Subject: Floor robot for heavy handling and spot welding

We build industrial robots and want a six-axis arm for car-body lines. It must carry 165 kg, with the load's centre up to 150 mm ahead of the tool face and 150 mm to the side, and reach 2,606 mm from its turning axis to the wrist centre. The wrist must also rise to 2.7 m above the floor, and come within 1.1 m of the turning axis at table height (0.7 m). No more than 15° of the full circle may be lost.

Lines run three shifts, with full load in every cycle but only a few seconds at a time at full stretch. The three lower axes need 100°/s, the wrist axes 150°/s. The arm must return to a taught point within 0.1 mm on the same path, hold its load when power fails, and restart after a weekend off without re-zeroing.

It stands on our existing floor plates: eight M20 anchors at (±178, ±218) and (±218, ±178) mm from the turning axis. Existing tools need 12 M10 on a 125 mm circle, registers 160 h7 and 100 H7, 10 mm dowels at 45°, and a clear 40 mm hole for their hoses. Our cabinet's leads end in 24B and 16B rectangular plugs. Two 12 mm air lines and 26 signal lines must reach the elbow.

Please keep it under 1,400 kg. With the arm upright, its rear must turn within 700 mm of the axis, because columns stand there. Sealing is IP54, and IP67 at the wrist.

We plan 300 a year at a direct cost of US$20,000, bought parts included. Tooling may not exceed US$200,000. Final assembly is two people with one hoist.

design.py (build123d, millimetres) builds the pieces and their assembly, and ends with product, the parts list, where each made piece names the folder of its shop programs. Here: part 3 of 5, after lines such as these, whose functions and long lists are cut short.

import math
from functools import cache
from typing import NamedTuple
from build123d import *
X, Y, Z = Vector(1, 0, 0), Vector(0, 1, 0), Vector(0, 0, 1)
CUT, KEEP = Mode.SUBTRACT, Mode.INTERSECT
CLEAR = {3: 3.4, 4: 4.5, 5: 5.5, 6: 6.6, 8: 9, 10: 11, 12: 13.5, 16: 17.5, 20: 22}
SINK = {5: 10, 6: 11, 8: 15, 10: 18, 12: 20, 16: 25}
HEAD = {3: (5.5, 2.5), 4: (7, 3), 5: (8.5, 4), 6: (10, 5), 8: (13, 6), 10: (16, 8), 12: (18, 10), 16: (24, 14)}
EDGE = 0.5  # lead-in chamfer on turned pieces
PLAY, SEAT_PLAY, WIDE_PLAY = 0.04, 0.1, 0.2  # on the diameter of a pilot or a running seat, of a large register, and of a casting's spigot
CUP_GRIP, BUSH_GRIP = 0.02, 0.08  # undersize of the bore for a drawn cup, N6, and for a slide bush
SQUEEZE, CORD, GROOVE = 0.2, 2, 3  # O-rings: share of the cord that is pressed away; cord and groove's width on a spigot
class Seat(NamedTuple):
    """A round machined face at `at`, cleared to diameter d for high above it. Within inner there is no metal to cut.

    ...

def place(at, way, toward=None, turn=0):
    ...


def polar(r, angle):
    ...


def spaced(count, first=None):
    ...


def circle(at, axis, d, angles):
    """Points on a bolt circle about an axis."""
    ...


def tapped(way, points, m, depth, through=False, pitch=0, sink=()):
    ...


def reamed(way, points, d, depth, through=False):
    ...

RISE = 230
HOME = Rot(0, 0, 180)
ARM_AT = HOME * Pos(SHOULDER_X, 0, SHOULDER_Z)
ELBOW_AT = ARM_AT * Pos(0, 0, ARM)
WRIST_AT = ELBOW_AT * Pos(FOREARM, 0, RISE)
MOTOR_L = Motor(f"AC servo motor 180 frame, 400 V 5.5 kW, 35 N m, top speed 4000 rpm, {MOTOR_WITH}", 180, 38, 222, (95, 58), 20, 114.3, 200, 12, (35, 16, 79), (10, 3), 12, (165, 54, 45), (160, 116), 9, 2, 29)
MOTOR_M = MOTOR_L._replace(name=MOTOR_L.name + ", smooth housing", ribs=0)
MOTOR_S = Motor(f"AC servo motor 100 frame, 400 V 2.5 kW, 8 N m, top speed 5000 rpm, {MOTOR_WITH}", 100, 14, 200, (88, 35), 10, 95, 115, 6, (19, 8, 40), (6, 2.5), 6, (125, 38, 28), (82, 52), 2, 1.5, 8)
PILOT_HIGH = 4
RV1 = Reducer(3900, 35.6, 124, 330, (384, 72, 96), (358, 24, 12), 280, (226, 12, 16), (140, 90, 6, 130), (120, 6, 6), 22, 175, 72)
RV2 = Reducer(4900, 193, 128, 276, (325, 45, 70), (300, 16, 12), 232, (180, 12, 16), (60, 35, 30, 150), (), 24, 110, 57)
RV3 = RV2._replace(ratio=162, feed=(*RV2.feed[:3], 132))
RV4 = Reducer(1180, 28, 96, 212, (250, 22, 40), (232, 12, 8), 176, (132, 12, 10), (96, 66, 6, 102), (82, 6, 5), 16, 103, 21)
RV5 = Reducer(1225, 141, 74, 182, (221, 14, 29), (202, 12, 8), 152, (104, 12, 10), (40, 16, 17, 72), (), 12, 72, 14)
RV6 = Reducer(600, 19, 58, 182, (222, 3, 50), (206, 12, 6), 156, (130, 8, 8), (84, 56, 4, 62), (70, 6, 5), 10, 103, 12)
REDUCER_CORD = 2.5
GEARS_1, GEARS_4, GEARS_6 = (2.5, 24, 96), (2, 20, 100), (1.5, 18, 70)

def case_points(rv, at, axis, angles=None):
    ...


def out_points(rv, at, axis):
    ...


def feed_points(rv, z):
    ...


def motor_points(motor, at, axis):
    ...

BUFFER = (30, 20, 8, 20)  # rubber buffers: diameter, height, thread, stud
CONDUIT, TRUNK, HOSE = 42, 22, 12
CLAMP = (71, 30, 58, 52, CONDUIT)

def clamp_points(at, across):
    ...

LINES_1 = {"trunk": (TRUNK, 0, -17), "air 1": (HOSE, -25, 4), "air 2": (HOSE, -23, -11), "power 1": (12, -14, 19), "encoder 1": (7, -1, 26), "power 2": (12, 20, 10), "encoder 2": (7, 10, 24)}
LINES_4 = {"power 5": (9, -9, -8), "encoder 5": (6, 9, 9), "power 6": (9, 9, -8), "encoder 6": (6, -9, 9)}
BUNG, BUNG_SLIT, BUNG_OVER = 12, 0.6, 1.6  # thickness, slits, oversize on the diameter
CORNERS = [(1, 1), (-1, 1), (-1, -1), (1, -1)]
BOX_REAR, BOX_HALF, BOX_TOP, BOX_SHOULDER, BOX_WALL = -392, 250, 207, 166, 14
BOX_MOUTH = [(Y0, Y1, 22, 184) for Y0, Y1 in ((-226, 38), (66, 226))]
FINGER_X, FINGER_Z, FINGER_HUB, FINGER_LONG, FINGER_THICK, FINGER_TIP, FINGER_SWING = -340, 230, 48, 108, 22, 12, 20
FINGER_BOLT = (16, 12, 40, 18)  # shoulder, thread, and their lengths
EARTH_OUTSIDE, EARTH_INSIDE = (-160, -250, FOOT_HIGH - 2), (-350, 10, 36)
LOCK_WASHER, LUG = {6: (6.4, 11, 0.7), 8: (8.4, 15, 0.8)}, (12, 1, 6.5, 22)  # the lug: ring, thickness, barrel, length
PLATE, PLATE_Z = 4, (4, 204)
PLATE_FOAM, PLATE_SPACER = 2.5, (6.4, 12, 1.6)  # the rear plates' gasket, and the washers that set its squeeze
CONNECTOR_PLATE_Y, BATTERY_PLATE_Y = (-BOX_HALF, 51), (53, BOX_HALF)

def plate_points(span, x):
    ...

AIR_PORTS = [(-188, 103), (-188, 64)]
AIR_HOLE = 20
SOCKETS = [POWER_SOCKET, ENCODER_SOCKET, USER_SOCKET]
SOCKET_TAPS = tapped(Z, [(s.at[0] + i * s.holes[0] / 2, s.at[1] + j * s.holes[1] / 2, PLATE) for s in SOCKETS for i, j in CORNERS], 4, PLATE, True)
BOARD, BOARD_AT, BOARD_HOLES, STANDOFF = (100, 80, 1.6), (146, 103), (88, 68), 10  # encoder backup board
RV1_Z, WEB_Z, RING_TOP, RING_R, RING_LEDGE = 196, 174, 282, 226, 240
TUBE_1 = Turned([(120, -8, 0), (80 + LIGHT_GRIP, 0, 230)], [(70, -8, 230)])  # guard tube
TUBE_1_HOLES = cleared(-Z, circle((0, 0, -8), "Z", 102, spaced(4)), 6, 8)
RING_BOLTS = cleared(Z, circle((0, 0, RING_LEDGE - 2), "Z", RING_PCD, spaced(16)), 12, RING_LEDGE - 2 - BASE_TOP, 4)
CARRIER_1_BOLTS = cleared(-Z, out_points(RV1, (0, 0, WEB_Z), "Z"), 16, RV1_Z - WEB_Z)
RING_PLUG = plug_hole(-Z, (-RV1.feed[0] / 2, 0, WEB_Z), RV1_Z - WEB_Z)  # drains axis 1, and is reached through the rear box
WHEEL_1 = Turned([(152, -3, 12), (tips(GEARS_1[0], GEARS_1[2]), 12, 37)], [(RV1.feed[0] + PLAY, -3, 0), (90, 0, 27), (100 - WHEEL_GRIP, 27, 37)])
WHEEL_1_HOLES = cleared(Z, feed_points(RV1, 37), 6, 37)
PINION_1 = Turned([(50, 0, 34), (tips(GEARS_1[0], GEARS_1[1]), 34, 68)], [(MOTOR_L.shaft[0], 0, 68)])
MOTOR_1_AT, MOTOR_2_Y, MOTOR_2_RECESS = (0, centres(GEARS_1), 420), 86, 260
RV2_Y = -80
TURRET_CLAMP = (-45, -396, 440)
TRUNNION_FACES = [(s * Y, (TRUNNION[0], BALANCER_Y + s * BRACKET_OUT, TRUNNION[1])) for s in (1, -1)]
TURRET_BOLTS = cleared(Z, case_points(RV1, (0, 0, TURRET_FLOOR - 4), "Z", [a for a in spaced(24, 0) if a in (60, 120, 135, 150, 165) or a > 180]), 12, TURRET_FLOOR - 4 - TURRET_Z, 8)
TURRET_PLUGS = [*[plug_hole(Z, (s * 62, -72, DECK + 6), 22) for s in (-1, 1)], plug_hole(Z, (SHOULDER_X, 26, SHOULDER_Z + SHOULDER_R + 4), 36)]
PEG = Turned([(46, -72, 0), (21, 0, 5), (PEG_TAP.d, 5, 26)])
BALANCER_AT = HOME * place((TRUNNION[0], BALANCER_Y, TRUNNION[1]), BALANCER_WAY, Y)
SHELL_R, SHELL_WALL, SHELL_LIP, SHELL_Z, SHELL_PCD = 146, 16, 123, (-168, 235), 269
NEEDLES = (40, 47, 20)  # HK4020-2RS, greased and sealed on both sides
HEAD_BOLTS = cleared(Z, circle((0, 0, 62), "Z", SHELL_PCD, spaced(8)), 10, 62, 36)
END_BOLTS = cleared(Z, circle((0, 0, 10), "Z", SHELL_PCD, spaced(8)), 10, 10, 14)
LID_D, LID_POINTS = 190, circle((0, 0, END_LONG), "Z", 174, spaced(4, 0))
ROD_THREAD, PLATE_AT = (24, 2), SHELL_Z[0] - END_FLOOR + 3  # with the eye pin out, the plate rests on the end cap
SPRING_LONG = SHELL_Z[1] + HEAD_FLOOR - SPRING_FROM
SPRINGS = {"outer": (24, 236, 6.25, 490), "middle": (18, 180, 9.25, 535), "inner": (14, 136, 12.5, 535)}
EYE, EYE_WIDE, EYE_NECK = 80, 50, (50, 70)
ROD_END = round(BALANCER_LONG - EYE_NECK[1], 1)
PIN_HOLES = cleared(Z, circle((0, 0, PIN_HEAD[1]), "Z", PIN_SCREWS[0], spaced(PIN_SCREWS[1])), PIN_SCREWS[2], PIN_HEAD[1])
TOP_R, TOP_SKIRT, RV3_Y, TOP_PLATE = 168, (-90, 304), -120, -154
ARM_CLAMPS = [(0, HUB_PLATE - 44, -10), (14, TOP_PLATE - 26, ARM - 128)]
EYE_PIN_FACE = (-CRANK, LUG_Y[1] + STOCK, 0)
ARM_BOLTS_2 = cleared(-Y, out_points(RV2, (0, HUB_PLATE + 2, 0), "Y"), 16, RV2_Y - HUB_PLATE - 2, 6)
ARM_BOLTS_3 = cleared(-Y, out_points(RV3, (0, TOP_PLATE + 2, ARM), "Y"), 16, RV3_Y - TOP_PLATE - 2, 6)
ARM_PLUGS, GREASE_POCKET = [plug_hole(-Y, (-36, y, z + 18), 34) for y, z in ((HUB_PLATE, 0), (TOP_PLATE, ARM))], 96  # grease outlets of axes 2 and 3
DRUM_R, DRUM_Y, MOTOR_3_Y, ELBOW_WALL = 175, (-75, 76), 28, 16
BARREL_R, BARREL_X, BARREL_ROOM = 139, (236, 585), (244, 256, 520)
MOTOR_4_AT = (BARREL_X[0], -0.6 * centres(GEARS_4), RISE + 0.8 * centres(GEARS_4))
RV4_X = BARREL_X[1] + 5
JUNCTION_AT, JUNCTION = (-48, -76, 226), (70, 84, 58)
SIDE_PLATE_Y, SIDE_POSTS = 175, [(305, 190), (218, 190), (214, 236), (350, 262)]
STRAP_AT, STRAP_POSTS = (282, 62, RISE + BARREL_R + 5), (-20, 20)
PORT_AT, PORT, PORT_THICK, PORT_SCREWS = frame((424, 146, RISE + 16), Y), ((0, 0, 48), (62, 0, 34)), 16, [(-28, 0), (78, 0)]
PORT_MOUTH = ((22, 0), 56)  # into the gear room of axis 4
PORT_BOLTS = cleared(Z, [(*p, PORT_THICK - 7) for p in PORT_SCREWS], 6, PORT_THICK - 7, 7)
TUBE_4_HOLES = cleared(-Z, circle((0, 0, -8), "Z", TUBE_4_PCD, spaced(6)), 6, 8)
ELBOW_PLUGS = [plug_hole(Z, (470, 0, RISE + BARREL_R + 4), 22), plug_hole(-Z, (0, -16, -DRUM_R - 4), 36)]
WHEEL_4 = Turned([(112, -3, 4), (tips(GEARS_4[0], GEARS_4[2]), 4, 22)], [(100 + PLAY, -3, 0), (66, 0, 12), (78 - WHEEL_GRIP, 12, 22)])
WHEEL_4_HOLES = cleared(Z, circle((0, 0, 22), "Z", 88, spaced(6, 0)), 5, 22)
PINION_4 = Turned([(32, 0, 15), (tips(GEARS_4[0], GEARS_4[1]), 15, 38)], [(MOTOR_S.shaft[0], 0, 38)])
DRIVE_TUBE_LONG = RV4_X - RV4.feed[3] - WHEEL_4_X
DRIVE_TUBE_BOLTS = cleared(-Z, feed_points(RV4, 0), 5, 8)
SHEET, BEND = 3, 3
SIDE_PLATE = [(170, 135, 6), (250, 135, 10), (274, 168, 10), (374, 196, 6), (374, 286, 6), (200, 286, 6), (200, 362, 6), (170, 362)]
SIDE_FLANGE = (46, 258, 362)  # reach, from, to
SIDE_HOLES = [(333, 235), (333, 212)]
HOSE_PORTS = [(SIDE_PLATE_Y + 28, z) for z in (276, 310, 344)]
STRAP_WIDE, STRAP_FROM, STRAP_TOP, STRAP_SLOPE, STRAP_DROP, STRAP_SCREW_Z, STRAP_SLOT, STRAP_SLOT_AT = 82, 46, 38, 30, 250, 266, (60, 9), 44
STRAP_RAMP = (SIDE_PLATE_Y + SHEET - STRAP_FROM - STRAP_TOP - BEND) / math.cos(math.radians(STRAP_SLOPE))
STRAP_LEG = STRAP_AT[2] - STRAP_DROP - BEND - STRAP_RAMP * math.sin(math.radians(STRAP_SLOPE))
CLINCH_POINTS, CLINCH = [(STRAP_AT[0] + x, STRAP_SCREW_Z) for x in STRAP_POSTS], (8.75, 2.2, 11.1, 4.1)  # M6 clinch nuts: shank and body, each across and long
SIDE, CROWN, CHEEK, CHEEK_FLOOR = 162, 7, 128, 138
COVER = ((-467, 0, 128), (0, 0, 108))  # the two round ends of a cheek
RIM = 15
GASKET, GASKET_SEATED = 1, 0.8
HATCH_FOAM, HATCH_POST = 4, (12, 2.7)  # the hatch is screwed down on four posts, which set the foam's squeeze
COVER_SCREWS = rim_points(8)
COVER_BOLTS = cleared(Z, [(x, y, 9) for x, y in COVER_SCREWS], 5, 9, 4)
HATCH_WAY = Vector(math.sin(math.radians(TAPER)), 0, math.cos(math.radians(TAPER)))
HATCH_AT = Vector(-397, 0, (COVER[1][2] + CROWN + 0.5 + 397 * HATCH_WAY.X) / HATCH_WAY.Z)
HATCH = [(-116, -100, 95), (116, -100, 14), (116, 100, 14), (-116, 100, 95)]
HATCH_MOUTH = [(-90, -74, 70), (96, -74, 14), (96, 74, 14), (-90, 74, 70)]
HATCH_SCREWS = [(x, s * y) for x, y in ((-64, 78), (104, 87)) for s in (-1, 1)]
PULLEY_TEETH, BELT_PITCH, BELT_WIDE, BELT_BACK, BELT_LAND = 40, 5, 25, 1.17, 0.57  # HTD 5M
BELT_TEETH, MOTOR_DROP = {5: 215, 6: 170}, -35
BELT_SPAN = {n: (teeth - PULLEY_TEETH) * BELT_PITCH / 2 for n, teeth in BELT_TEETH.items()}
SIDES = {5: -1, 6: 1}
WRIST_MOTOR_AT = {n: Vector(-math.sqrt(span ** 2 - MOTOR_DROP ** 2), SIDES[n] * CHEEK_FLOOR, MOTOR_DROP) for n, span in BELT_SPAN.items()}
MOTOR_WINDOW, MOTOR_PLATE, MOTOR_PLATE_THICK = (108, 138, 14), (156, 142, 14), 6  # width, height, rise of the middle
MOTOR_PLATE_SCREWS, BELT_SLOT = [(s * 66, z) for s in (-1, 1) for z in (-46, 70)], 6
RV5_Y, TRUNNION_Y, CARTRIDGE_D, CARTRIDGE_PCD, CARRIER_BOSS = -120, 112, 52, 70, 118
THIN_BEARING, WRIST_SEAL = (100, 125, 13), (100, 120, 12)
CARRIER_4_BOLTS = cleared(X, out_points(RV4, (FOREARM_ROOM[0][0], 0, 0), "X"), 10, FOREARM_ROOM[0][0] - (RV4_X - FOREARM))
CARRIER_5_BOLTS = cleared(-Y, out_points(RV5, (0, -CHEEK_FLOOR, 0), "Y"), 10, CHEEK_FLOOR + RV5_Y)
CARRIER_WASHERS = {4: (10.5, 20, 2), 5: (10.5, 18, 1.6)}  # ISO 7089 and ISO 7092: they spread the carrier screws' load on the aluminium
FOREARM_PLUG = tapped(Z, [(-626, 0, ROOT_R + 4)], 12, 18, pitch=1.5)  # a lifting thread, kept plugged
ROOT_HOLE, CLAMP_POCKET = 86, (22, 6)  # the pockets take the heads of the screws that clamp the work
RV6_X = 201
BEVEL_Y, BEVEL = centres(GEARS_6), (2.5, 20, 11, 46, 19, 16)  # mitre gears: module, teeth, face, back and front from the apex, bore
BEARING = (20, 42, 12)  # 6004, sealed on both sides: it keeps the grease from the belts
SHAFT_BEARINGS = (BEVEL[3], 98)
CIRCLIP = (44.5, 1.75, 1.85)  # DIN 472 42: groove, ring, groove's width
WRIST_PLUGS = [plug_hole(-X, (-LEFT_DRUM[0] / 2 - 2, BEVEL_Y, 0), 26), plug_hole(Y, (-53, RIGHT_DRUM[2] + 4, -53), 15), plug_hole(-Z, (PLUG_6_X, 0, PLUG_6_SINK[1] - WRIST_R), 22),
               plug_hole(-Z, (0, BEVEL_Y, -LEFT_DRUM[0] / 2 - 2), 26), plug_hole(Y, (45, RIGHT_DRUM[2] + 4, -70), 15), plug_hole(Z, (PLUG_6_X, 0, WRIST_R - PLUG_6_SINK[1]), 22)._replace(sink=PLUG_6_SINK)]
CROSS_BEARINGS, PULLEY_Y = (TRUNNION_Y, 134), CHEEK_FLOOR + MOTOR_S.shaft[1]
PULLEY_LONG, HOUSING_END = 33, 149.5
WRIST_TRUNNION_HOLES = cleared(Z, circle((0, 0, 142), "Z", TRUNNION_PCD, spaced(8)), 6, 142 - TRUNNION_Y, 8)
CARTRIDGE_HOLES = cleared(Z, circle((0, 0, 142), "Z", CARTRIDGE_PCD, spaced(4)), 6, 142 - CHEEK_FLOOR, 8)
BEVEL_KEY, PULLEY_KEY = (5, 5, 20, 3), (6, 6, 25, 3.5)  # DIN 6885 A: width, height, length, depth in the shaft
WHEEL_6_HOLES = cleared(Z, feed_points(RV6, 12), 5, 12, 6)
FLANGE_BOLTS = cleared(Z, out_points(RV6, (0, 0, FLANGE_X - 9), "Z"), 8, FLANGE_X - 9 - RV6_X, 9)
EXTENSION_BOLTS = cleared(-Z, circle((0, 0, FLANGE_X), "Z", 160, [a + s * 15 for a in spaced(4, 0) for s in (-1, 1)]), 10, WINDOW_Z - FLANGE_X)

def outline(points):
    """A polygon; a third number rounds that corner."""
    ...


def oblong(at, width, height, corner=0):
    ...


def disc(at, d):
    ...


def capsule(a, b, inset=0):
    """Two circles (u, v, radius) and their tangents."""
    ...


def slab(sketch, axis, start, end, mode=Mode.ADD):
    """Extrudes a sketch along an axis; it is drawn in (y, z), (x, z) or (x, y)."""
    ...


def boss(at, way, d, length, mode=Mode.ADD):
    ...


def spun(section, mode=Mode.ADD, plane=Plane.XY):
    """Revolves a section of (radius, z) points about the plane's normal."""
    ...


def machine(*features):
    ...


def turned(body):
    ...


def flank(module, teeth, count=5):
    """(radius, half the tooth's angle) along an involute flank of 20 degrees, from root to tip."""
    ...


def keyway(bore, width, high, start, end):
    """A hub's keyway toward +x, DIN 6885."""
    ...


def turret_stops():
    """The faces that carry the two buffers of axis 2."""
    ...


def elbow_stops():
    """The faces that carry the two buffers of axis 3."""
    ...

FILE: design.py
def make_stop_peg():
    with BuildPart() as peg:
        turned(PEG)
        for s in (-1, 1):  # spanner flats
            slab(oblong((s * (PEG_FLATS[0] / 2 + 5), 0), 10, 60), "Z", PEG.outside[0][1], PEG.outside[0][1] + PEG_FLATS[1], CUT)
    return peg.part


PEG_FLATS = (41, 10)
EYE_SIDE = [(-EYE_NECK[1], -EYE_NECK[0] / 2), (-22, -EYE_NECK[0] / 2), (-22, EYE_NECK[0] / 2), (-EYE_NECK[1], EYE_NECK[0] / 2)]
EYE_BLEND = 12
EYE_CUTS = [Seat(Z, (0, 0, -EYE_WIDE / 2 - 1), NEEDLES[1] - CUP_GRIP, EYE_WIDE + 2, cored=False, fit=True), tapped(-X, [(-EYE_NECK[1], 0, 0)], ROD_THREAD[0], 33, pitch=ROD_THREAD[1])]


def eye_outline():
    with BuildSketch() as side:
        Circle(EYE / 2)
        add(outline(EYE_SIDE))
        fillet(side.vertices().filter_by(lambda v: -EYE / 2 < v.X < 0), EYE_BLEND)
    return side.sketch


def make_rod_eye():
    with BuildPart() as eye:
        slab(eye_outline(), "Z", -EYE_WIDE / 2, EYE_WIDE / 2)
        machine(*EYE_CUTS)
    return eye.part


FINGER = ((0, 0, FINGER_HUB / 2), (FINGER_LONG - FINGER_TIP / 2, 0, FINGER_TIP / 2))
FINGER_BORE = reamed(Z, [(0, 0, FINGER_THICK)], FINGER_BOLT[0], FINGER_THICK, True)


def make_stop_finger():
    with BuildPart() as finger:
        slab(capsule(*FINGER), "Z", 0, FINGER_THICK)
        machine(FINGER_BORE)
    return finger.part


PORT_BEVEL = 5


def make_port_cover():
    with BuildPart() as cover:
        slab(capsule(*PORT), "Z", 0, PORT_THICK)
        chamfer(cover.edges().group_by(Axis.Z)[-1], PORT_BEVEL)
        machine(PORT_BOLTS)
    return cover.part


def coil_spring(which):
    wire, outside, *_ = SPRINGS[which]
    with BuildPart() as spring:
        boss((0, 0, 0), Z, outside, SPRING_LONG)
        boss((0, 0, 0), Z, outside - 2 * wire, SPRING_LONG, CUT)
    return spring.part


def make_outer_spring():
    return coil_spring("outer")


def make_middle_spring():
    return coil_spring("middle")


def make_inner_spring():
    return coil_spring("inner")


# ================================================================ sheet pieces
def pierced(sketch, *holes):
    """A flat with round holes; each entry is (diameter, points)."""
    with BuildSketch() as flat:
        add(sketch)
        for d, points in holes:
            with Locations(*[tuple(p)[:2] for p in points]):
                Circle(d / 2, mode=CUT)
    return flat.sketch


def plate(sketch, thick, *holes):
    with BuildPart() as piece:
        slab(sketch, "Z", 0, thick)
        machine(*holes)
    return piece.part


def rear_plate(span):
    return pierced(oblong((sum(span) / 2, sum(PLATE_Z) / 2), span[1] - span[0], PLATE_Z[1] - PLATE_Z[0], 3), (CLEAR[6], [p[1:] for p in plate_points(span, 0)]))

def connector_flat():
    with BuildSketch() as flat:
        add(pierced(rear_plate(CONNECTOR_PLATE_Y), (AIR_HOLE + 0.5, AIR_PORTS)))
        for socket in SOCKETS:
            add(oblong(socket.at, *socket.cutout, socket.corner), mode=CUT)
    return flat.sketch


def make_connector_plate():
    return plate(connector_flat(), PLATE, SOCKET_TAPS)


CELLS, HOLDER_PEGS = [(-10, s * 18) for s in (1, -1)], [(2.75, 6), (49.23, -6)]  # the plus end of each AA holder, and its fixing holes from there
BOARD_POINTS = [(i * BOARD_HOLES[0] / 2, j * BOARD_HOLES[1] / 2) for i, j in CORNERS]
STANDOFF_POINTS = [(BOARD_AT[0] + u, BOARD_AT[1] + v) for u, v in BOARD_POINTS]


def battery_flat():
    return pierced(rear_plate(BATTERY_PLATE_Y), (CLEAR[3], STANDOFF_POINTS))


def make_battery_plate():
    return plate(battery_flat(), PLATE)


def make_backup_board():
    return plate(pierced(oblong((0, 0), *BOARD[:2]), (3.2, BOARD_POINTS), (2.64, [(x + u, y + v) for x, y in CELLS for u, v in HOLDER_PEGS])), BOARD[2])


def lid_flat():
    return pierced(disc((0, 0), LID_D), (CLEAR[6], LID_POINTS))


def make_balancer_lid():
    return plate(lid_flat(), SHEET)


MOTOR_PLATE_TAPS = tapped(Z, motor_points(MOTOR_S, (0, 0, MOTOR_PLATE_THICK), "Z"), MOTOR_S.screw, MOTOR_PLATE_THICK, True)


def motor_plate_flat():
    with BuildSketch() as flat:
        add(oblong((0, MOTOR_PLATE[2]), *MOTOR_PLATE[:2], 12))
        Circle(MOTOR_S.pilot / 2 + 0.2, mode=CUT)
        with Locations(*MOTOR_PLATE_SCREWS):  # slots, to tighten the belt
            SlotCenterToCenter(BELT_SLOT, CLEAR[6], mode=CUT)
    return flat.sketch


def make_motor_plate():
    return plate(motor_plate_flat(), MOTOR_PLATE_THICK, MOTOR_PLATE_TAPS)


def hatch_flat():
    return pierced(outline(HATCH), (CLEAR[5], HATCH_SCREWS))


def make_hatch():
    return plate(hatch_flat(), SHEET)


def hatch_gasket_flat():
    with BuildSketch() as flat:
        add(pierced(outline(HATCH), (HATCH_POST[0] + 2, HATCH_SCREWS)))
        add(outline(HATCH_MOUTH), mode=CUT)
    return flat.sketch


def make_hatch_gasket():
    return plate(hatch_gasket_flat(), HATCH_FOAM)


def cover_gasket_flat():
    with BuildSketch() as flat:
        add(pierced(capsule(*COVER, 0.5), (CLEAR[5], COVER_SCREWS)))
        add(capsule(*COVER, RIM), mode=CUT)
    return flat.sketch


def make_cover_gasket():
    return plate(cover_gasket_flat(), GASKET)


def port_gasket_flat():
    return pierced(capsule(*PORT, 0.5), (CLEAR[6], PORT_SCREWS), (PORT_MOUTH[1], [PORT_MOUTH[0]]))


def make_port_gasket():
    return plate(port_gasket_flat(), GASKET)


REAR_POINTS = [p[1:] for span in (CONNECTOR_PLATE_Y, BATTERY_PLATE_Y) for p in plate_points(span, 0)]


def box_gasket_flat():
    with BuildSketch() as flat:
        add(pierced(oblong((0, sum(PLATE_Z) / 2), 2 * BOX_HALF, PLATE_Z[1] - PLATE_Z[0], 3), (PLATE_SPACER[1] + 0.5, REAR_POINTS)))
        for y0, y1, z0, z1 in BOX_MOUTH:
            add(oblong(((y0 + y1) / 2, (z0 + z1) / 2), y1 - y0, z1 - z0, 22), mode=CUT)
    return flat.sketch


def make_box_gasket():
    return plate(box_gasket_flat(), PLATE_FOAM)


def bung_flat(bore, lines):
    """Each line is pushed in sideways through its slit; the bore closes the slits again."""
    with BuildSketch() as flat:
        add(pierced(disc((0, 0), bore + BUNG_OVER), *[(d, [at]) for d, *at in lines.values()]))
        for _, u, v in lines.values():
            add(Pos(u, v) * Rot(0, 0, math.degrees(math.atan2(v, u))) * oblong((bore / 4, 0), bore / 2, BUNG_SLIT), mode=CUT)
    return flat.sketch


def make_base_bung():
    return plate(bung_flat(TUBE_1.inside[0][0], LINES_1), BUNG)


def make_forearm_bung():
    return plate(bung_flat(ROOT_HOLE, LINES_4), BUNG)


WASHER = {6: (20, 2), 12: (44, 6)}  # on the shafts' ends: outside, thickness


def pinion_washer_flat():
    return pierced(disc((0, 0), WASHER[12][0]), (13, [(0, 0)]))


def make_pinion_washer():
    return plate(pinion_washer_flat(), WASHER[12][1])


def side_plate_flat():
    return pierced(outline(SIDE_PLATE), (CLEAR[8], SIDE_POSTS), (6, SIDE_HOLES), (CLINCH[0], CLINCH_POINTS))


def bend(at, way, angle, width):
    """A bend of the sheet about an axis through `at`; the sheet comes in on the side that way points to."""
    section = Plane(at, x_dir=way, z_dir=way.cross(Y)) * oblong((BEND + SHEET / 2, 0), SHEET, width)
    revolve(section, Axis(at, Y), angle)


def make_side_plate():
    reach, low, high = SIDE_FLANGE
    edge = SIDE_PLATE[0][0]
    with BuildPart() as side:
        slab(side_plate_flat(), "Z", 0, SHEET)
        bend(Vector(edge, (low + high) / 2, -BEND), -X, 90, high - low)
        flange = pierced(oblong(((low + high) / 2, -(reach + BEND) / 2), high - low, reach - BEND), (AIR_HOLE + 0.5, [(z, SIDE_PLATE_Y + SHEET - y - SHEET) for y, z in HOSE_PORTS]))
        slab(flange, "X", edge - BEND - SHEET, edge - BEND)
    return side.part


def make_strap():
    down = Vector(polar(1, STRAP_SLOPE)[0], 0, -polar(1, STRAP_SLOPE)[1])
    out = down.cross(Y)
    first = Vector(STRAP_TOP, 0, -BEND)
    second = first + down * STRAP_RAMP
    with BuildSketch() as ramp:
        add(oblong((STRAP_RAMP / 2, 0), STRAP_RAMP, STRAP_WIDE))
        with Locations(*[(STRAP_SLOT_AT, y) for y in STRAP_POSTS]):
            SlotOverall(*STRAP_SLOT, mode=CUT)
    with BuildPart() as strap:
        slab(pierced(oblong((STRAP_TOP / 2, 0), STRAP_TOP, STRAP_WIDE), (CLEAR[8], [(STRAP_AT[1] - STRAP_FROM, y) for y in STRAP_POSTS])), "Z", 0, SHEET)
        bend(first, Z, STRAP_SLOPE, STRAP_WIDE)
        extrude(Plane(first + out * BEND, x_dir=down, z_dir=out) * ramp.sketch, amount=SHEET)
        bend(second, out, 90 - STRAP_SLOPE, STRAP_WIDE)
        leg = pierced(oblong((STRAP_LEG / 2, 0), STRAP_LEG, STRAP_WIDE), (CLEAR[6], [(STRAP_LEG - STRAP_SCREW_Z + STRAP_DROP, y) for y in STRAP_POSTS]))
        extrude(Plane(second + X * BEND, x_dir=-Z, z_dir=X) * leg, amount=SHEET)
    return strap.part


# ================================================================ bought parts
@cache
def make_ring(bore, outside, start, end):
    with BuildPart() as ring:
        boss((0, 0, start), Z, outside, end - start)
        boss((0, 0, start), Z, bore, end - start, CUT)
    return ring.part


@cache
def make_cap_screw(m, length):
    """ISO 4762."""
    head, key = HEAD[m]
    with BuildPart() as screw:
        spun([(0, -length), (m / 2 - 0.1 * m, -length), (m / 2, -length + 0.1 * m), (m / 2, 0), (head / 2, 0), (head / 2, 0.9 * m), (head / 2 - 0.1 * m, m), (0, m)])
        with BuildSketch(Plane.XY.offset(m)):
            RegularPolygon(key / 2, 6, major_radius=False)
        extrude(amount=-0.55 * m, mode=CUT)
    return screw.part


def hexagon(flats, start, end, mode=Mode.ADD):
    with BuildSketch() as sketch:
        RegularPolygon(flats / 2, 6, major_radius=False)
    slab(sketch.sketch, "Z", start, end, mode)


@cache
def make_nut(m, flats, high):
    with BuildPart() as nut:
        hexagon(flats, 0, high)
        boss((0, 0, 0), Z, m, high, CUT)
    return nut.part


def bearing_rings(bore, outside, wide):
    split = bore + 0.36 * (outside - bore)
    return make_ring(bore, split, 0, wide), make_ring(split + 0.1, outside, 0, wide)


@cache
def make_lip_seal(bore, outside, wide):
    with BuildPart() as seal:
        spun([(bore / 2, 1), (bore / 2 + 1, 0), (outside / 2, 0), (outside / 2, wide), (outside / 2 - 1.5, wide), (outside / 2 - 1.5, 2), (bore / 2 + 2.5, 2), (bore / 2 + 2.5, wide - 2), (bore / 2, wide - 2)])
    return seal.part


@cache
def make_circlip():
    with BuildPart() as clip:
        add(make_ring(BEARING[1] - 5, CIRCLIP[0], 0, CIRCLIP[1]))
        slab(oblong((BEARING[1] / 2, 0), 12, 8), "Z", 0, CIRCLIP[1], CUT)
    return clip.part


@cache
def make_key(key):
    """Lies along z, its underside at x = 0."""
    with BuildPart() as piece:
        with BuildSketch(Plane.YZ):
            SlotOverall(key[2], key[0], rotation=90)
        extrude(amount=key[1])
    return piece.part


class MotorRooms(NamedTuple):
    bore: float
    journal: float
    bearing: float
    wide: float
    gap: float


def motor_rooms(motor):
    return MotorRooms(motor.stator[0], motor.side / 4, 0.47 * motor.side, 0.11 * motor.side, motor.stator[1])


@cache
def make_motor_frame(motor):
    bore, journal, bearing, wide, _ = motor_rooms(motor)
    notch = motor.pcd / 2 / math.sqrt(2) - HEAD[motor.screw][0] / 2 - 2
    at, broad, high = motor.socket
    with BuildSketch() as body:
        Rectangle(motor.side - 4, motor.side - 4)
        for i, j in CORNERS:
            add(oblong((i * (notch + 30), j * (notch + 30)), 60, 60, motor.screw), mode=CUT)
    with BuildPart() as frame_:
        slab(pierced(oblong((0, 0), motor.side, motor.side, motor.corner), (CLEAR[motor.screw], motor_points(motor, (0, 0, 0), "Z"))), "Z", 0, motor.flange)
        boss((0, 0, -PILOT_HIGH), Z, motor.pilot, PILOT_HIGH)
        slab(body.sketch, "Z", motor.flange, motor.length)
        if motor.ribs:
            with BuildSketch() as grooves:
                for turn in spaced(4, 0):
                    for k in range(motor.ribs):
                        add(Rot(0, 0, turn) * oblong((motor.side / 2 - 2, (k / (motor.ribs - 1) - 0.5) * 2 * (notch - 8)), 7, 6))
            slab(grooves.sketch, "Z", motor.flange + 8, motor.length - wide - 4, CUT)
        with BuildSketch() as seam:
            Rectangle(motor.side, motor.side)
            Rectangle(motor.side - 7, motor.side - 7, mode=CUT)
        slab(seam.sketch, "Z", motor.length - wide - 2, motor.length - wide, CUT)
        if motor.side > 100:
            boss([Vector(i * (notch - 8), j * (notch - 8), motor.length) for i, j in CORNERS], Z, 13, 6)  # heads of the tie bolts
        slab(oblong((0, at), broad, broad, 4), "X", motor.side / 2 - 8, motor.side / 2 + 0.45 * high)
        boss((motor.side / 2, 0, at), X, 0.7 * broad, high)
        boss((0, 0, wide), Z, bore, motor.length - 2 * wide, CUT)
        boss((0, 0, 0), Z, bearing, motor.length, CUT)
        boss((0, 0, -PILOT_HIGH), Z, journal + 1, PILOT_HIGH, CUT)
    return frame_.part


@cache
def make_motor_cap(motor):
    d, long = motor.cap
    with BuildPart() as cap:
        spun([(d / 2 + 3, 0), (d / 2 + 3, 0.35 * long), (d / 2, 0.4 * long), (d / 2, long, 4), (0, long), (0, long - 3), (d / 2 - 3, long - 3), (d / 2 - 3, 0)], plane=Plane.XY.offset(motor.length))
        boss((d / 2 - 2, 0, motor.length + long * 0.62), X, 0.42 * long, 14)
    return cap.part


def signal_socket(motor):
    return Vector(motor.cap[0] / 2 + 12, 0, motor.length + motor.cap[1] * 0.62)


def power_socket(motor):
    return Vector(motor.side / 2 + motor.socket[2], 0, motor.socket[0])


@cache
def make_motor_rotor(motor):
    _, journal, _, wide, gap = motor_rooms(motor)
    d, shoulder, end = motor.shaft
    r, stop, back = journal / 2 - PLAY / 2, journal / 2 + 4, motor.length - wide - 0.05
    with BuildSketch() as key:
        SlotOverall(end - shoulder - 6, motor.key[0], rotation=90)
    with BuildPart() as rotor:
        spun([(0, -end), (d / 2 - EDGE, -end), (d / 2, EDGE - end), (d / 2, -shoulder), (r, -shoulder), (r, wide + 0.05), (stop, wide + 0.05), (stop, wide + 14), (gap / 2 - 0.8, wide + 14), (gap / 2 - 0.8, 0.64 * motor.length),
              (stop, 0.64 * motor.length), (stop, back), (r, back), (r, motor.length - 1), (5, motor.length - 1), (5, motor.length + 16), (0, motor.length + 16)])
        extrude(Plane.YZ.offset(d / 2 - 2) * Pos(0, -(end + shoulder) / 2) * key.sketch, amount=motor.key[1] + 2)
        boss((0, 0, -end), Z, motor.end_screw, 2.5 * motor.end_screw, CUT)
    return rotor.part


def make_motor_stator(motor):
    rooms = motor_rooms(motor)
    return make_ring(rooms.gap, rooms.bore, rooms.wide + 6, 0.68 * motor.length)


def make_motor_brake(motor):
    rooms = motor_rooms(motor)
    return make_ring(rooms.journal + 9, rooms.bore - 12, 0.73 * motor.length, motor.length - rooms.wide)


def make_motor_encoder(motor):
    return make_ring(10.5, motor.cap[0] - 8, motor.length, motor.length + 22)


def make_motor_bearing(motor):
    rooms = motor_rooms(motor)
    return make_ring(rooms.journal, rooms.bearing, 0, rooms.wide)


class Stack(NamedTuple):
    """Along a reducer: where its case starts, and the faces of the two main bearings."""
    start: float
    front: float
    low: float
    high: float
    back: float


def stack(rv):
    start = min(6, rv.flange[1])
    return Stack(start, start + 8, start + 8 + rv.race, rv.length - 5 - rv.race, rv.length - 5)


def posts(rv):
    inner, outer = rv.feed[0] / 2 + 7, rv.carrier / 2 - 8
    return min(0.45 * (outer - inner), 30), circle((0, 0, 0), "Z", inner + outer, spaced(6, 0))


def out_depth(rv):
    return 1.75 * rv.out_screws[2]


@cache
def make_reducer_case(rv):
    s, (d, low, high), race, body = stack(rv), rv.flange, rv.carrier / 2 + 6, rv.body / 2
    m = rv.case_screws[2]
    front = [(body, s.start), (body, low)] if low > s.start else []
    with BuildPart() as case:
        spun([(race, s.start), *front, (d / 2 - 1, low), (d / 2, low + 1), (d / 2, high), (body, high), (body, high + 0.8), (body - 2, high + 0.8), (body - 2, high + 4), (body, high + 4), (body, rv.length - 3.5), (body - 0.5, rv.length - 3),
              (race, rv.length - 3), (race, s.high), (race - 5, s.high), (race - 5, s.low), (race, s.low)])
        boss(case_points(rv, (0, 0, low), "Z", spaced(24, 0) if rv is RV1 else None), Z, m if rv is RV1 else CLEAR[m], high - low, CUT)
        if rv is RV6:
            boss(case_points(rv, (0, 0, low), "Z"), Z, SINK[m], 7, CUT)
    return case.part


@cache
def make_reducer_carrier(rv):
    s, lip, journal, bore = stack(rv), rv.carrier / 2, rv.carrier / 2 - 8 - PLAY / 2, rv.feed[0] / 2 + PLAY
    post, points = posts(rv)
    with BuildPart() as carrier:
        spun([(bore, 0), (lip - EDGE, 0), (lip, EDGE), (lip, s.front - 0.05), (journal, s.front - 0.05), (journal, s.low), (bore, s.low)])
        boss([p + Z * s.low for p in points], Z, post, s.high - s.low)
        spun([(bore, s.high), (journal, s.high), (journal, s.back + 0.05), (lip, s.back + 0.05), (lip, rv.length), (bore, rv.length)])
        boss(out_points(rv, (0, 0, 0), "Z"), Z, rv.out_screws[2], out_depth(rv), CUT)
        add(make_ring(rv.face_ring - 1.35 * REDUCER_CORD, rv.face_ring + 1.35 * REDUCER_CORD, 0, REDUCER_CORD * (1 - SQUEEZE)), mode=CUT)
        if rv is RV5:
            boss((0, 0, 0), Z, CARTRIDGE_D + PLAY, rv.feed[2], CUT)
    return carrier.part


@cache
def make_reducer_input(rv):
    s, (d, bore, start, end) = stack(rv), rv.feed
    with BuildPart() as feed:
        spun([(bore / 2, start), (d / 2, start), (d / 2, s.low + 0.05), (d / 2 + 6, s.low + 0.05), (d / 2 + 6, s.high - 0.05), (d / 2, s.high - 0.05), (d / 2, end - EDGE), (d / 2 - EDGE, end), (bore / 2, end)])
        if rv.feed_screws:
            boss(feed_points(rv, end), -Z, rv.feed_screws[2], 2.5 * rv.feed_screws[2], CUT)
        else:
            keyway(bore, *((BEVEL_KEY[0], BEVEL_KEY[1] - BEVEL_KEY[3]) if rv is RV5 else MOTOR_L.key), start, end)
    return feed.part


def make_main_bearing(rv):
    return make_ring(rv.carrier - 16, rv.carrier + 12, 0, rv.race)


def disc_thick(rv):
    return (stack(rv).high - stack(rv).low) / 2 - 0.5


@cache
def make_cycloid_disc(rv):
    """Its lobes aren't drawn."""
    post, points = posts(rv)
    return plate(pierced(disc((0, 0), rv.carrier + 1), (rv.feed[0] + 13, [(0, 0)]), (post + 4, points)), disc_thick(rv))


def make_reducer_seal(rv):
    """Its lip is drawn as it is when free."""
    return make_ring(rv.carrier - 1.6, rv.carrier + 12, stack(rv).start, stack(rv).start + 7)


@cache
def make_o_ring(middle, cord, z):
    with BuildPart() as ring:
        with Locations((0, 0, z)):
            Torus(middle / 2, cord / 2)
    return ring.part


def make_reducer_o_ring(rv):
    return make_o_ring(rv.body - 1.5, REDUCER_CORD, rv.flange[2] + 2.4)


def make_face_ring(rv):
    return make_o_ring(rv.face_ring, REDUCER_CORD, REDUCER_CORD * (1 - SQUEEZE) / 2)


def make_pilot_ring(motor):
    return make_o_ring(motor.pilot + motor.cord, motor.cord, -motor.cord * (1 - SQUEEZE) / 2)


def make_spigot_ring(groove):
    return make_o_ring(groove.bottom + CORD * (1 - SQUEEZE), CORD, groove.start + GROOVE / 2)


@cache
def make_mitre_gear():
    """Apex at the origin; the teeth are those of the back cone's spur gear, drawn in toward the apex."""
    module, teeth, face, back, front, bore = BEVEL
    r = module * teeth / 2
    cone, virtual = r * math.sqrt(2), teeth * math.sqrt(2)
    small = 1 - face / cone

    def on_cone(radius, angle, k):
        return Vector(*polar(radius / math.sqrt(2), angle * math.sqrt(2)), 2 * r - radius / math.sqrt(2)) * k

    profile = [(radius, angle - 0.12) for radius, angle in flank(module, virtual)]
    profile = [(profile[0][0] - 1, profile[0][1]), *profile]
    root = on_cone(profile[1][0], 0, 1)
    with BuildPart() as tooth:
        rim = [on_cone(radius, s * angle, 1) for s in (-1, 1) for radius, angle in profile[::-s]]
        heel = [p * (2 * r / (p.X + p.Z)) for p in rim]
        loft([Face(Wire.make_polygon([p * k for p in heel])) for k in (small, 1)], ruled=True)
    with BuildPart() as gear:
        spun([(bore / 2, front), (root.X * small - 2, front), (root.X * small, root.Z * small + 0.02), (root.X, root.Z), (root.X - 3, root.Z + 3), (13, root.Z + 3), (13, back), (bore / 2, back)])
        with PolarLocations(0, teeth):
            add(tooth.part)
        keyway(bore, BEVEL_KEY[0], BEVEL_KEY[1] - BEVEL_KEY[3], 0, back)
    return gear.part


PULLEY_R = PULLEY_TEETH * BELT_PITCH / math.pi / 2 - BELT_LAND
BELT_FROM = 6  # along the pulley


@cache
def make_pulley():
    with BuildSketch() as toothed:
        Circle(PULLEY_R)
        with PolarLocations(PULLEY_R - 0.1, PULLEY_TEETH):
            SlotOverall(4.2, 3.1, mode=CUT)
    with BuildPart() as pulley:
        boss((0, 0, 0), Z, 26, BELT_FROM - 2)
        boss([Vector(0, 0, BELT_FROM - 2), Vector(0, 0, PULLEY_LONG - 1)], Z, 2 * PULLEY_R + 7, 1)
        slab(toothed.sketch, "Z", BELT_FROM - 1, PULLEY_LONG - 1)
        boss((0, 0, 0), Z, MOTOR_S.shaft[0], PULLEY_LONG, CUT)
        keyway(MOTOR_S.shaft[0], *MOTOR_S.key, 0, PULLEY_LONG)
    return pulley.part


def make_belt(axis):
    span = BELT_SPAN[axis]
    with BuildPart() as belt:
        with BuildSketch():
            add(capsule((0, 0, PULLEY_R), (span, 0, PULLEY_R), -BELT_LAND - BELT_BACK))
            add(capsule((0, 0, PULLEY_R), (span, 0, PULLEY_R)), mode=CUT)
            with Locations(*[(20 + k * BELT_PITCH, s * (PULLEY_R - 0.45)) for k in range(int((span - 35) / BELT_PITCH)) for s in (-1, 1)]):
                Circle(1.5)
        extrude(amount=BELT_WIDE)
    return belt.part


@cache
def make_plug():
    with BuildPart() as plug:
        spun([(0, -12), (6, -12), (6, 0), (8.5, 0), (8.5, 3), (0, 3)])
        hexagon(6, -4, 3, CUT)
    return plug.part


@cache
def make_hole_plug():
    with BuildPart() as plug:
        spun([(10.5, -9), (12, -9), (SINK[16] / 2 + 0.4, -8), (SINK[16] / 2 + 0.4, 0), (15.7, 0), (15.7, 3), (0, 4), (0, 1), (10.5, 1)])
    return plug.part


@cache
def make_buffer():
    d, high, m, stud = BUFFER
    with BuildPart() as buffer:
        spun([(0, -stud), (m / 2, -stud), (m / 2, 0), (d / 2, 0), (d / 2, high, 4), (0, high)])
    return buffer.part


def make_eye_bolt():
    with BuildPart() as eye:
        spun([(0, -20), (6, -20), (6, 0), (15, 0), (15, 6), (9, 12), (0, 12)])
        with Locations(Location((0, 0, 27), (0, 90, 0))):
            Torus(21, 6)
    return eye.part


def make_shoulder_screw():
    d, m, long, threaded = FINGER_BOLT
    with BuildPart() as screw:
        spun([(0, -threaded), (m / 2, -threaded), (m / 2, 0), (d / 2 - 0.03, 0), (d / 2 - 0.03, long), (12, long), (12, long + 11), (0, long + 11)])
        hexagon(8, long + 5, long + 11, CUT)
    return screw.part


def make_dowel():
    with BuildPart() as dowel:
        spun([(0, 0), (4, 0), (5, 1), (5, 19), (4, 20), (0, 20)])
    return dowel.part


@cache
def make_clamp():
    long, wide, high, spacing, bore = CLAMP
    with BuildPart() as clamp:
        slab(pierced(oblong((0, 0), long, wide, 8), (CLEAR[6], clamp_points((0, 0, 0), X))), "Z", 0, high)
        boss((0, -wide, high / 2), Y, bore, 2 * wide, CUT)
    return clamp.part


SOCKET_DEEP = 18


def make_socket(socket):
    """Bulkhead housing with its insert and locking levers; the plate's outer face is z = 0."""
    width, height = socket.cutout
    with BuildPart() as housing:
        slab(pierced(oblong((0, 0), *socket.flange, 3), (CLEAR[4], [(i * socket.holes[0] / 2, j * socket.holes[1] / 2) for i, j in CORNERS])), "Z", 0, 4)
        slab(oblong((0, 0), width - 1, height - 1, socket.corner - 0.5), "Z", -SOCKET_DEEP, 0)
        slab(oblong((0, 0), width + 4, height + 4, socket.corner + 2), "Z", 0, 28)
        if height > width:
            for s in (-1, 1):
                slab(oblong((0, s * (height / 2 - 14)), width + 16, 14), "Z", 8, 42)
            slab(oblong((0, 0), width + 6, height), "Z", 28, 42, CUT)
        slab(oblong((0, 0), width - 1, height - 1, socket.corner - 0.5), "Z", 14, 28, CUT)
    return housing.part


@cache
def make_bulkhead():
    with BuildPart() as union:
        hexagon(24, 0, 6)
        spun([(4.5, -22), (8.5, -22), (8.5, -14), (AIR_HOLE / 2, -14), (AIR_HOLE / 2, 16), (9, 16), (9, 20), (4.5, 20)])
        boss((0, 0, -22), Z, 9, 42, CUT)
    return union.part


def make_earth_lug():
    ring, thick, barrel, long = LUG
    with BuildPart() as lug:
        slab(pierced(capsule((0, 0, ring / 2), (long - 9, 0, barrel / 2 - 0.5)), (6.4, [(0, 0)])), "Z", 0, thick)
        boss((long, 0, barrel / 2 + 0.2), -X, barrel, 10)
    return lug.part


def make_outlet():
    with BuildPart() as outlet:
        add(make_bulkhead())
        boss((0, 0, -22), Z, 10, 34)
    return outlet.part


@cache
def make_clinch_nut():
    shank, sunk, body, high = CLINCH
    with BuildPart() as nut:
        spun([(3, -sunk), (shank / 2, -sunk), (shank / 2, 0), (body / 2, 0), (body / 2, high), (3, high)])
    return nut.part


def make_junction():
    with BuildPart() as box:
        slab(pierced(oblong((0, 0), *JUNCTION[:2], 8), (CLEAR[6], clamp_points((0, 0, 0), X))), "Z", 0, JUNCTION[2])
        boss((0, -JUNCTION[1] / 2, JUNCTION[2] / 2), -Y, CONDUIT + 8, 12)
    return box.part


# ================================================================ where things stand
def at_holes(link, holes, flip=0):
    """A screw on each hole; with flip, its head lies at the hole's far end, that far in."""
    return [link * place(p - holes.way * flip, -holes.way if flip else holes.way) for p in holes.points]


def over(link, way, points, above=0):
    return [link * place(Vector(p) + way * above, way) for p in points]


def toward_mesh(motor_at):
    return Vector(0, motor_at[1], motor_at[2] - RISE).normalized()


MESH_4 = toward_mesh(MOTOR_4_AT)
HALF_TOOTH = {1: 180 / GEARS_1[1], 4: 180 / GEARS_4[1], 6: 180 / GEARS_6[2], "bevel": 180 / BEVEL[1]}
REDUCERS = {1: RV1, 2: RV2, 3: RV3, 4: RV4, 5: RV5, 6: RV6}
REDUCER_AT = {1: HOME * place((0, 0, RV1_Z), Z), 2: ARM_AT * place((0, RV2_Y, 0), Y), 3: ELBOW_AT * place((0, RV3_Y, 0), Y),
              4: ELBOW_AT * place((RV4_X, 0, RISE), -X), 5: WRIST_AT * place((0, RV5_Y, 0), Y), 6: WRIST_AT * place((RV6_X, 0, 0), -X)}
INPUT_AT = {**REDUCER_AT, 1: HOME * place((0, 0, RV1_Z), Z, Y), 4: ELBOW_AT * place((RV4_X, 0, RISE), -X, MESH_4), 6: REDUCER_AT[6] * Rot(0, 0, HALF_TOOTH[6])}
MOTORS = {1: MOTOR_L, 2: MOTOR_L, 3: MOTOR_M, 4: MOTOR_S, 5: MOTOR_S, 6: MOTOR_S}
MOTOR_AT = {1: HOME * place(MOTOR_1_AT, Z, -X), 2: ARM_AT * place((0, MOTOR_2_Y, 0), Y, -X), 3: ELBOW_AT * place((0, MOTOR_3_Y, 0), Y), 4: ELBOW_AT * place(MOTOR_4_AT, -X),
            **{n: WRIST_AT * place(at, -SIDES[n] * Y, Z) for n, at in WRIST_MOTOR_AT.items()}}
ROTOR_AT = {**MOTOR_AT, 1: HOME * place(MOTOR_1_AT, Z, -Y, HALF_TOOTH[1]), 2: ARM_AT * place((0, MOTOR_2_Y, 0), Y), 4: ELBOW_AT * place(MOTOR_4_AT, -X, -MESH_4, HALF_TOOTH[4])}
HUB_AT = {n: ROTOR_AT[n] * place((0, 0, -MOTORS[n].shaft[1]), -Z) for n in (1, 4, 5, 6)}  # a pinion or pulley on its motor
WHEEL_AT = {1: INPUT_AT[1] * Pos(0, 0, RV1.feed[3]), 4: INPUT_AT[4] * Pos(0, 0, RV4.feed[3] + DRIVE_TUBE_LONG), 6: INPUT_AT[6] * Pos(0, 0, RV6.feed[3])}
DRIVE_TUBE_AT = INPUT_AT[4] * Pos(0, 0, RV4.feed[3])
TUBE_1_AT, TUBE_4_AT = HOME * Pos(0, 0, WEB_Z), ELBOW_AT * place((BARREL_X[0], 0, RISE), X, Z)
HOUSING_AT = {n: WRIST_AT * place((0, 0, 0), s * Y) for n, s in SIDES.items()}
CROSS_AT = {5: HOUSING_AT[5], 6: HOUSING_AT[6] * Rot(0, 0, HALF_TOOTH["bevel"])}
PINION_SHAFT_AT = WRIST_AT * place((0, BEVEL_Y, 0), X)
MITRE_AT = [CROSS_AT[6] * Pos(0, 0, BEVEL_Y), PINION_SHAFT_AT]
PULLEY_AT = [HUB_AT[5], CROSS_AT[5] * Pos(0, 0, PULLEY_Y), HUB_AT[6], CROSS_AT[6] * Pos(0, 0, PULLEY_Y)]
BELT_AT = {n: WRIST_AT * place((0, s * (PULLEY_Y + BELT_FROM), 0), s * Y, Vector(WRIST_MOTOR_AT[n].X, 0, MOTOR_DROP)) for n, s in SIDES.items()}
SHAFT_BEARING_AT = [*[CROSS_AT[n] * Pos(0, 0, y) for n in SIDES for y in CROSS_BEARINGS], *[PINION_SHAFT_AT * Pos(0, 0, x) for x in SHAFT_BEARINGS]]
FLANGE_AT = WRIST_AT * place((0, 0, 0), X)
COVER_AT = [WRIST_AT * place((0, s * (SIDE + GASKET_SEATED), 0), s * Y) for s in (-1, 1)]
HATCH_PLACE = WRIST_AT * place(HATCH_AT + HATCH_WAY * HATCH_POST[1], HATCH_WAY)
HEAD_AT, END_AT = BALANCER_AT * Pos(0, 0, SHELL_Z[1]), BALANCER_AT * place((0, 0, SHELL_Z[0]), -Z)
EYE_AT = BALANCER_AT * place((0, 0, ROD_END + EYE_NECK[1]), X, Z)
TRUNNION_AT = [HOME * place(at, way) for way, at in TRUNNION_FACES]
EYE_PIN_AT = ARM_AT * place(EYE_PIN_FACE, -Y)
REAR_FACE = BOX_REAR - PLATE_SPACER[2] - PLATE
REAR_AT = HOME * place((REAR_FACE, 0, 0), X)
BOARD_PLACE = REAR_AT * Pos(*BOARD_AT, PLATE + STANDOFF)
SIDE_PLATE_AT = ELBOW_AT * place((0, SIDE_PLATE_Y + SHEET, 0), -Y)
FLANGE_FACE = SIDE_PLATE[0][0] - BEND - SHEET
BULKHEAD_AT = [*[REAR_AT * place((*p, 0), -Z) for p in AIR_PORTS], *[ELBOW_AT * place((FLANGE_FACE, y + SHEET, z), -X) for y, z in HOSE_PORTS]]
CLAMP_AT = [HOME * place(TURRET_CLAMP, -Y, Z), *[ARM_AT * place(at, -Y) for at in ARM_CLAMPS]]
JUNCTION_PLACE = ELBOW_AT * Pos(JUNCTION_AT)
PLUG_AT = [link * place(plug.points[0], plug.way) for link, plugs in ((HOME, TURRET_PLUGS), (ARM_AT, ARM_PLUGS), (ELBOW_AT, ELBOW_PLUGS), (WRIST_AT, [FOREARM_PLUG, *WRIST_PLUGS]), (HOME, [RING_PLUG])) for plug in plugs]
BUFFER_AT = [*[HOME * face.location for face in turret_stops()], *[ELBOW_AT * face.location for face in elbow_stops()]]
END_WASHER_AT = [HUB_AT[4] * Pos(0, 0, PINION_4.inside[0][2]), *[at * Pos(0, 0, PULLEY_LONG) for at in PULLEY_AT], *[at * place((0, 0, BEVEL[4]), -Z) for at in MITRE_AT]]
PINION_WASHER_AT = HUB_AT[1] * Pos(0, 0, PINION_1.inside[0][2])
CARRIER_WASHER_AT = {4: at_holes(WRIST_AT, CARRIER_4_BOLTS), 5: at_holes(WRIST_AT, CARRIER_5_BOLTS)}


def case_screws(n, sunk=0):
    rv = REDUCERS[n]
    return over(REDUCER_AT[n], -Z, case_points(rv, (0, 0, rv.flange[1] + sunk), "Z"))


def motor_screws(n):
    return over(MOTOR_AT[n], Z, motor_points(MOTORS[n], (0, 0, MOTORS[n].flange), "Z"))


EARTH_AT = {6: HOME * place(EARTH_INSIDE, -X, -Y), 8: HOME * place(EARTH_OUTSIDE, Z)}
PORT_PLACE = ELBOW_AT * PORT_AT.offset(GASKET_SEATED).location
# Class 12.9 at the reducers and shafts, 8.8 elsewhere; all but the earth screws go in with thread locker, and so does the rod's eye
SCREWS = {  # thread, length, body, places
    "Ring screw": (12, 60, "base", at_holes(HOME, RING_BOLTS)),

    "Carrier 1 screw": (16, 45, "base", at_holes(HOME, CARRIER_1_BOLTS)),
    "Tube 1 screw": (6, 20, "base", at_holes(TUBE_1_AT, TUBE_1_HOLES)),
    "Rear plate screw": (6, 16, "base", over(REAR_AT, -Z, REAR_POINTS)),
    "Outer earth screw": (8, 12, "base", [EARTH_AT[8] * Pos(0, 0, LOCK_WASHER[8][2])]),
    "Inner earth screw": (6, 12, "base", [EARTH_AT[6] * Pos(0, 0, LOCK_WASHER[6][2] + LUG[1])]),
    "Socket screw": (4, 8, "base", over(REAR_AT, -Z, SOCKET_TAPS.points, PLATE + 4)),
    "Standoff screw": (3, 8, "base", over(REAR_AT, -Z, STANDOFF_POINTS)),
    "Board screw": (3, 6, "base", over(BOARD_PLACE, Z, BOARD_POINTS, BOARD[2])),
    "Wheel 1 screw": (6, 50, "centre gear 1", at_holes(WHEEL_AT[1], WHEEL_1_HOLES)),
    "Turret screw": (12, 65, "turret", at_holes(HOME, TURRET_BOLTS)),
    "Motor 1 screw": (12, 40, "turret", motor_screws(1)),
    "Pinion 1 screw": (12, 30, "rotor 1", [PINION_WASHER_AT * Pos(0, 0, WASHER[12][1])]),
    "Case 2 screw": (12, 45, "turret", case_screws(2)),
    "Motor 2 screw": (12, 35, "turret", motor_screws(2)),
    "Trunnion screw": (8, 20, "turret", [p for at in TRUNNION_AT for p in at_holes(at, PIN_HOLES)]),
    "Turret clamp screw": (6, 70, "turret", over(CLAMP_AT[0], Z, clamp_points((0, 0, CLAMP[2]), X))),
    "Head screw": (10, 80, "balancer", at_holes(HEAD_AT, HEAD_BOLTS)),
    "End screw": (10, 30, "balancer", at_holes(END_AT, END_BOLTS)),
    "Lid screw": (6, 12, "balancer", over(END_AT, Z, LID_POINTS, SHEET)),
    "Carrier 2 screw": (16, 60, "arm", at_holes(ARM_AT, ARM_BOLTS_2)),
    "Carrier 3 screw": (16, 55, "arm", at_holes(ARM_AT, ARM_BOLTS_3)),
    "Eye pin screw": (8, 20, "arm", at_holes(EYE_PIN_AT, PIN_HOLES)),
    "Arm clamp screw": (6, 70, "arm", [p for at in CLAMP_AT[1:] for p in over(at, Z, clamp_points((0, 0, CLAMP[2]), X))]),
    "Case 3 screw": (12, 45, "elbow", case_screws(3)),
    "Motor 3 screw": (12, 35, "elbow", motor_screws(3)),
    "Case 4 screw": (8, 30, "elbow", case_screws(4)),
    "Motor 4 screw": (6, 20, "elbow", motor_screws(4)),
    "Tube 4 screw": (6, 16, "elbow", at_holes(TUBE_4_AT, TUBE_4_HOLES)),
    "Side plate screw": (8, 16, "elbow", over(ELBOW_AT, Y, [(x, SIDE_PLATE_Y + SHEET, z) for x, z in SIDE_POSTS])),
    "Strap top screw": (8, 16, "elbow", over(ELBOW_AT, Z, [Vector(STRAP_AT) + X * x for x in STRAP_POSTS], SHEET)),
    "Strap side screw": (6, 10, "elbow", over(ELBOW_AT, Y, [(STRAP_AT[0] + x, SIDE_PLATE_Y + 2 * SHEET, STRAP_SCREW_Z) for x in STRAP_POSTS])),
    "Port screw": (6, 16, "elbow", at_holes(PORT_PLACE, PORT_BOLTS)),
    "Junction screw": (6, 70, "elbow", over(JUNCTION_PLACE, Z, clamp_points((0, 0, JUNCTION[2]), X))),
    "Drive tube screw": (5, 16, "centre gear 4", at_holes(DRIVE_TUBE_AT, DRIVE_TUBE_BOLTS, DRIVE_TUBE_BOLTS.depth)),
    "Wheel 4 screw": (5, 30, "centre gear 4", at_holes(WHEEL_AT[4], WHEEL_4_HOLES)),
    "Carrier 4 screw": (10, 40, "forearm", [at * Pos(0, 0, CARRIER_WASHERS[4][2]) for at in CARRIER_WASHER_AT[4]]),
    "Carrier 5 screw": (10, 35, "forearm", [at * Pos(0, 0, CARRIER_WASHERS[5][2]) for at in CARRIER_WASHER_AT[5]]),
    "Cartridge screw": (6, 12, "forearm", at_holes(HOUSING_AT[5], CARTRIDGE_HOLES)),
    **{f"Motor {n} screw": (6, 16, "forearm", motor_screws(n)) for n in SIDES},
    **{f"Plate {n} screw": (6, 16, "forearm", over(WRIST_AT, s * Y, [WRIST_MOTOR_AT[n] + Vector(x, 0, z) for x, z in MOTOR_PLATE_SCREWS], MOTOR_PLATE_THICK)) for n, s in SIDES.items()},
    "Cover screw": (5, 20, "forearm", [p for at in COVER_AT for p in at_holes(at, COVER_BOLTS)]),
    "Hatch screw": (5, 12, "forearm", over(HATCH_PLACE, Z, HATCH_SCREWS, SHEET)),
    "Case 5 screw": (8, 30, "wrist", case_screws(5)),
    "Case 6 screw": (6, 50, "wrist", case_screws(6, 7)),
    "Wrist trunnion screw": (6, 40, "wrist", at_holes(HOUSING_AT[6], WRIST_TRUNNION_HOLES)),
    "Wheel 6 screw": (5, 20, "centre gear 6", at_holes(WHEEL_AT[6], WHEEL_6_HOLES)),
    "Flange screw": (8, 25, "flange", at_holes(FLANGE_AT, FLANGE_BOLTS)),
    "Extension screw": (10, 30, "flange", at_holes(FLANGE_AT, EXTENSION_BOLTS, EXTENSION_BOLTS.depth)),
    "Pinion 4 screw": (6, 20, "rotor 4", [END_WASHER_AT[0] * Pos(0, 0, WASHER[6][1])]),
    "Shaft screw": (6, 16, None, [at * Pos(0, 0, WASHER[6][1]) for at in END_WASHER_AT[1:]]),
}


def screws(name):
    m, length, _, places = SCREWS[name]
    return [at * make_cap_screw(m, length) for at in places]


def carrier_washers(n):
    bore, outside, thick = CARRIER_WASHERS[n]
    return [at * make_ring(bore, outside, 0, thick) for at in CARRIER_WASHER_AT[n]]


MOTOR_KINDS = {"Large motor": (1, 2), "Elbow motor": (3,), "Wrist motor": (4, 5, 6)}


def motor_parts(kind, make, places=MOTOR_AT):
    return [places[n] * make(MOTORS[n]) for n in MOTOR_KINDS[kind]]


def motor_bearings(kind):
    return [MOTOR_AT[n] * Pos(0, 0, z) * make_motor_bearing(MOTORS[n]) for n in MOTOR_KINDS[kind] for z in (0, MOTORS[n].length - motor_rooms(MOTORS[n]).wide)]


def main_bearings(n):
    rv = REDUCERS[n]
    return [REDUCER_AT[n] * Pos(0, 0, z) * make_main_bearing(rv) for z in (stack(rv).front, stack(rv).high)]


def cycloid_discs(n):
    rv = REDUCERS[n]
    return [REDUCER_AT[n] * Pos(0, 0, z) * make_cycloid_disc(rv) for z in (stack(rv).low, stack(rv).high - disc_thick(rv))]


GEAR_BEARINGS, SEALS = {1: (80, 100, 10), 4: (60, 78, 10)}, {1: (80, 100, 10), 4: (55, 90, 10), 5: WRIST_SEAL, 6: (50, 72, 8)}
GEAR_BEARING_AT = {1: WHEEL_AT[1] * Pos(0, 0, WHEEL_1.inside[-1][1]), 4: WHEEL_AT[4] * Pos(0, 0, WHEEL_4.inside[-1][1])}
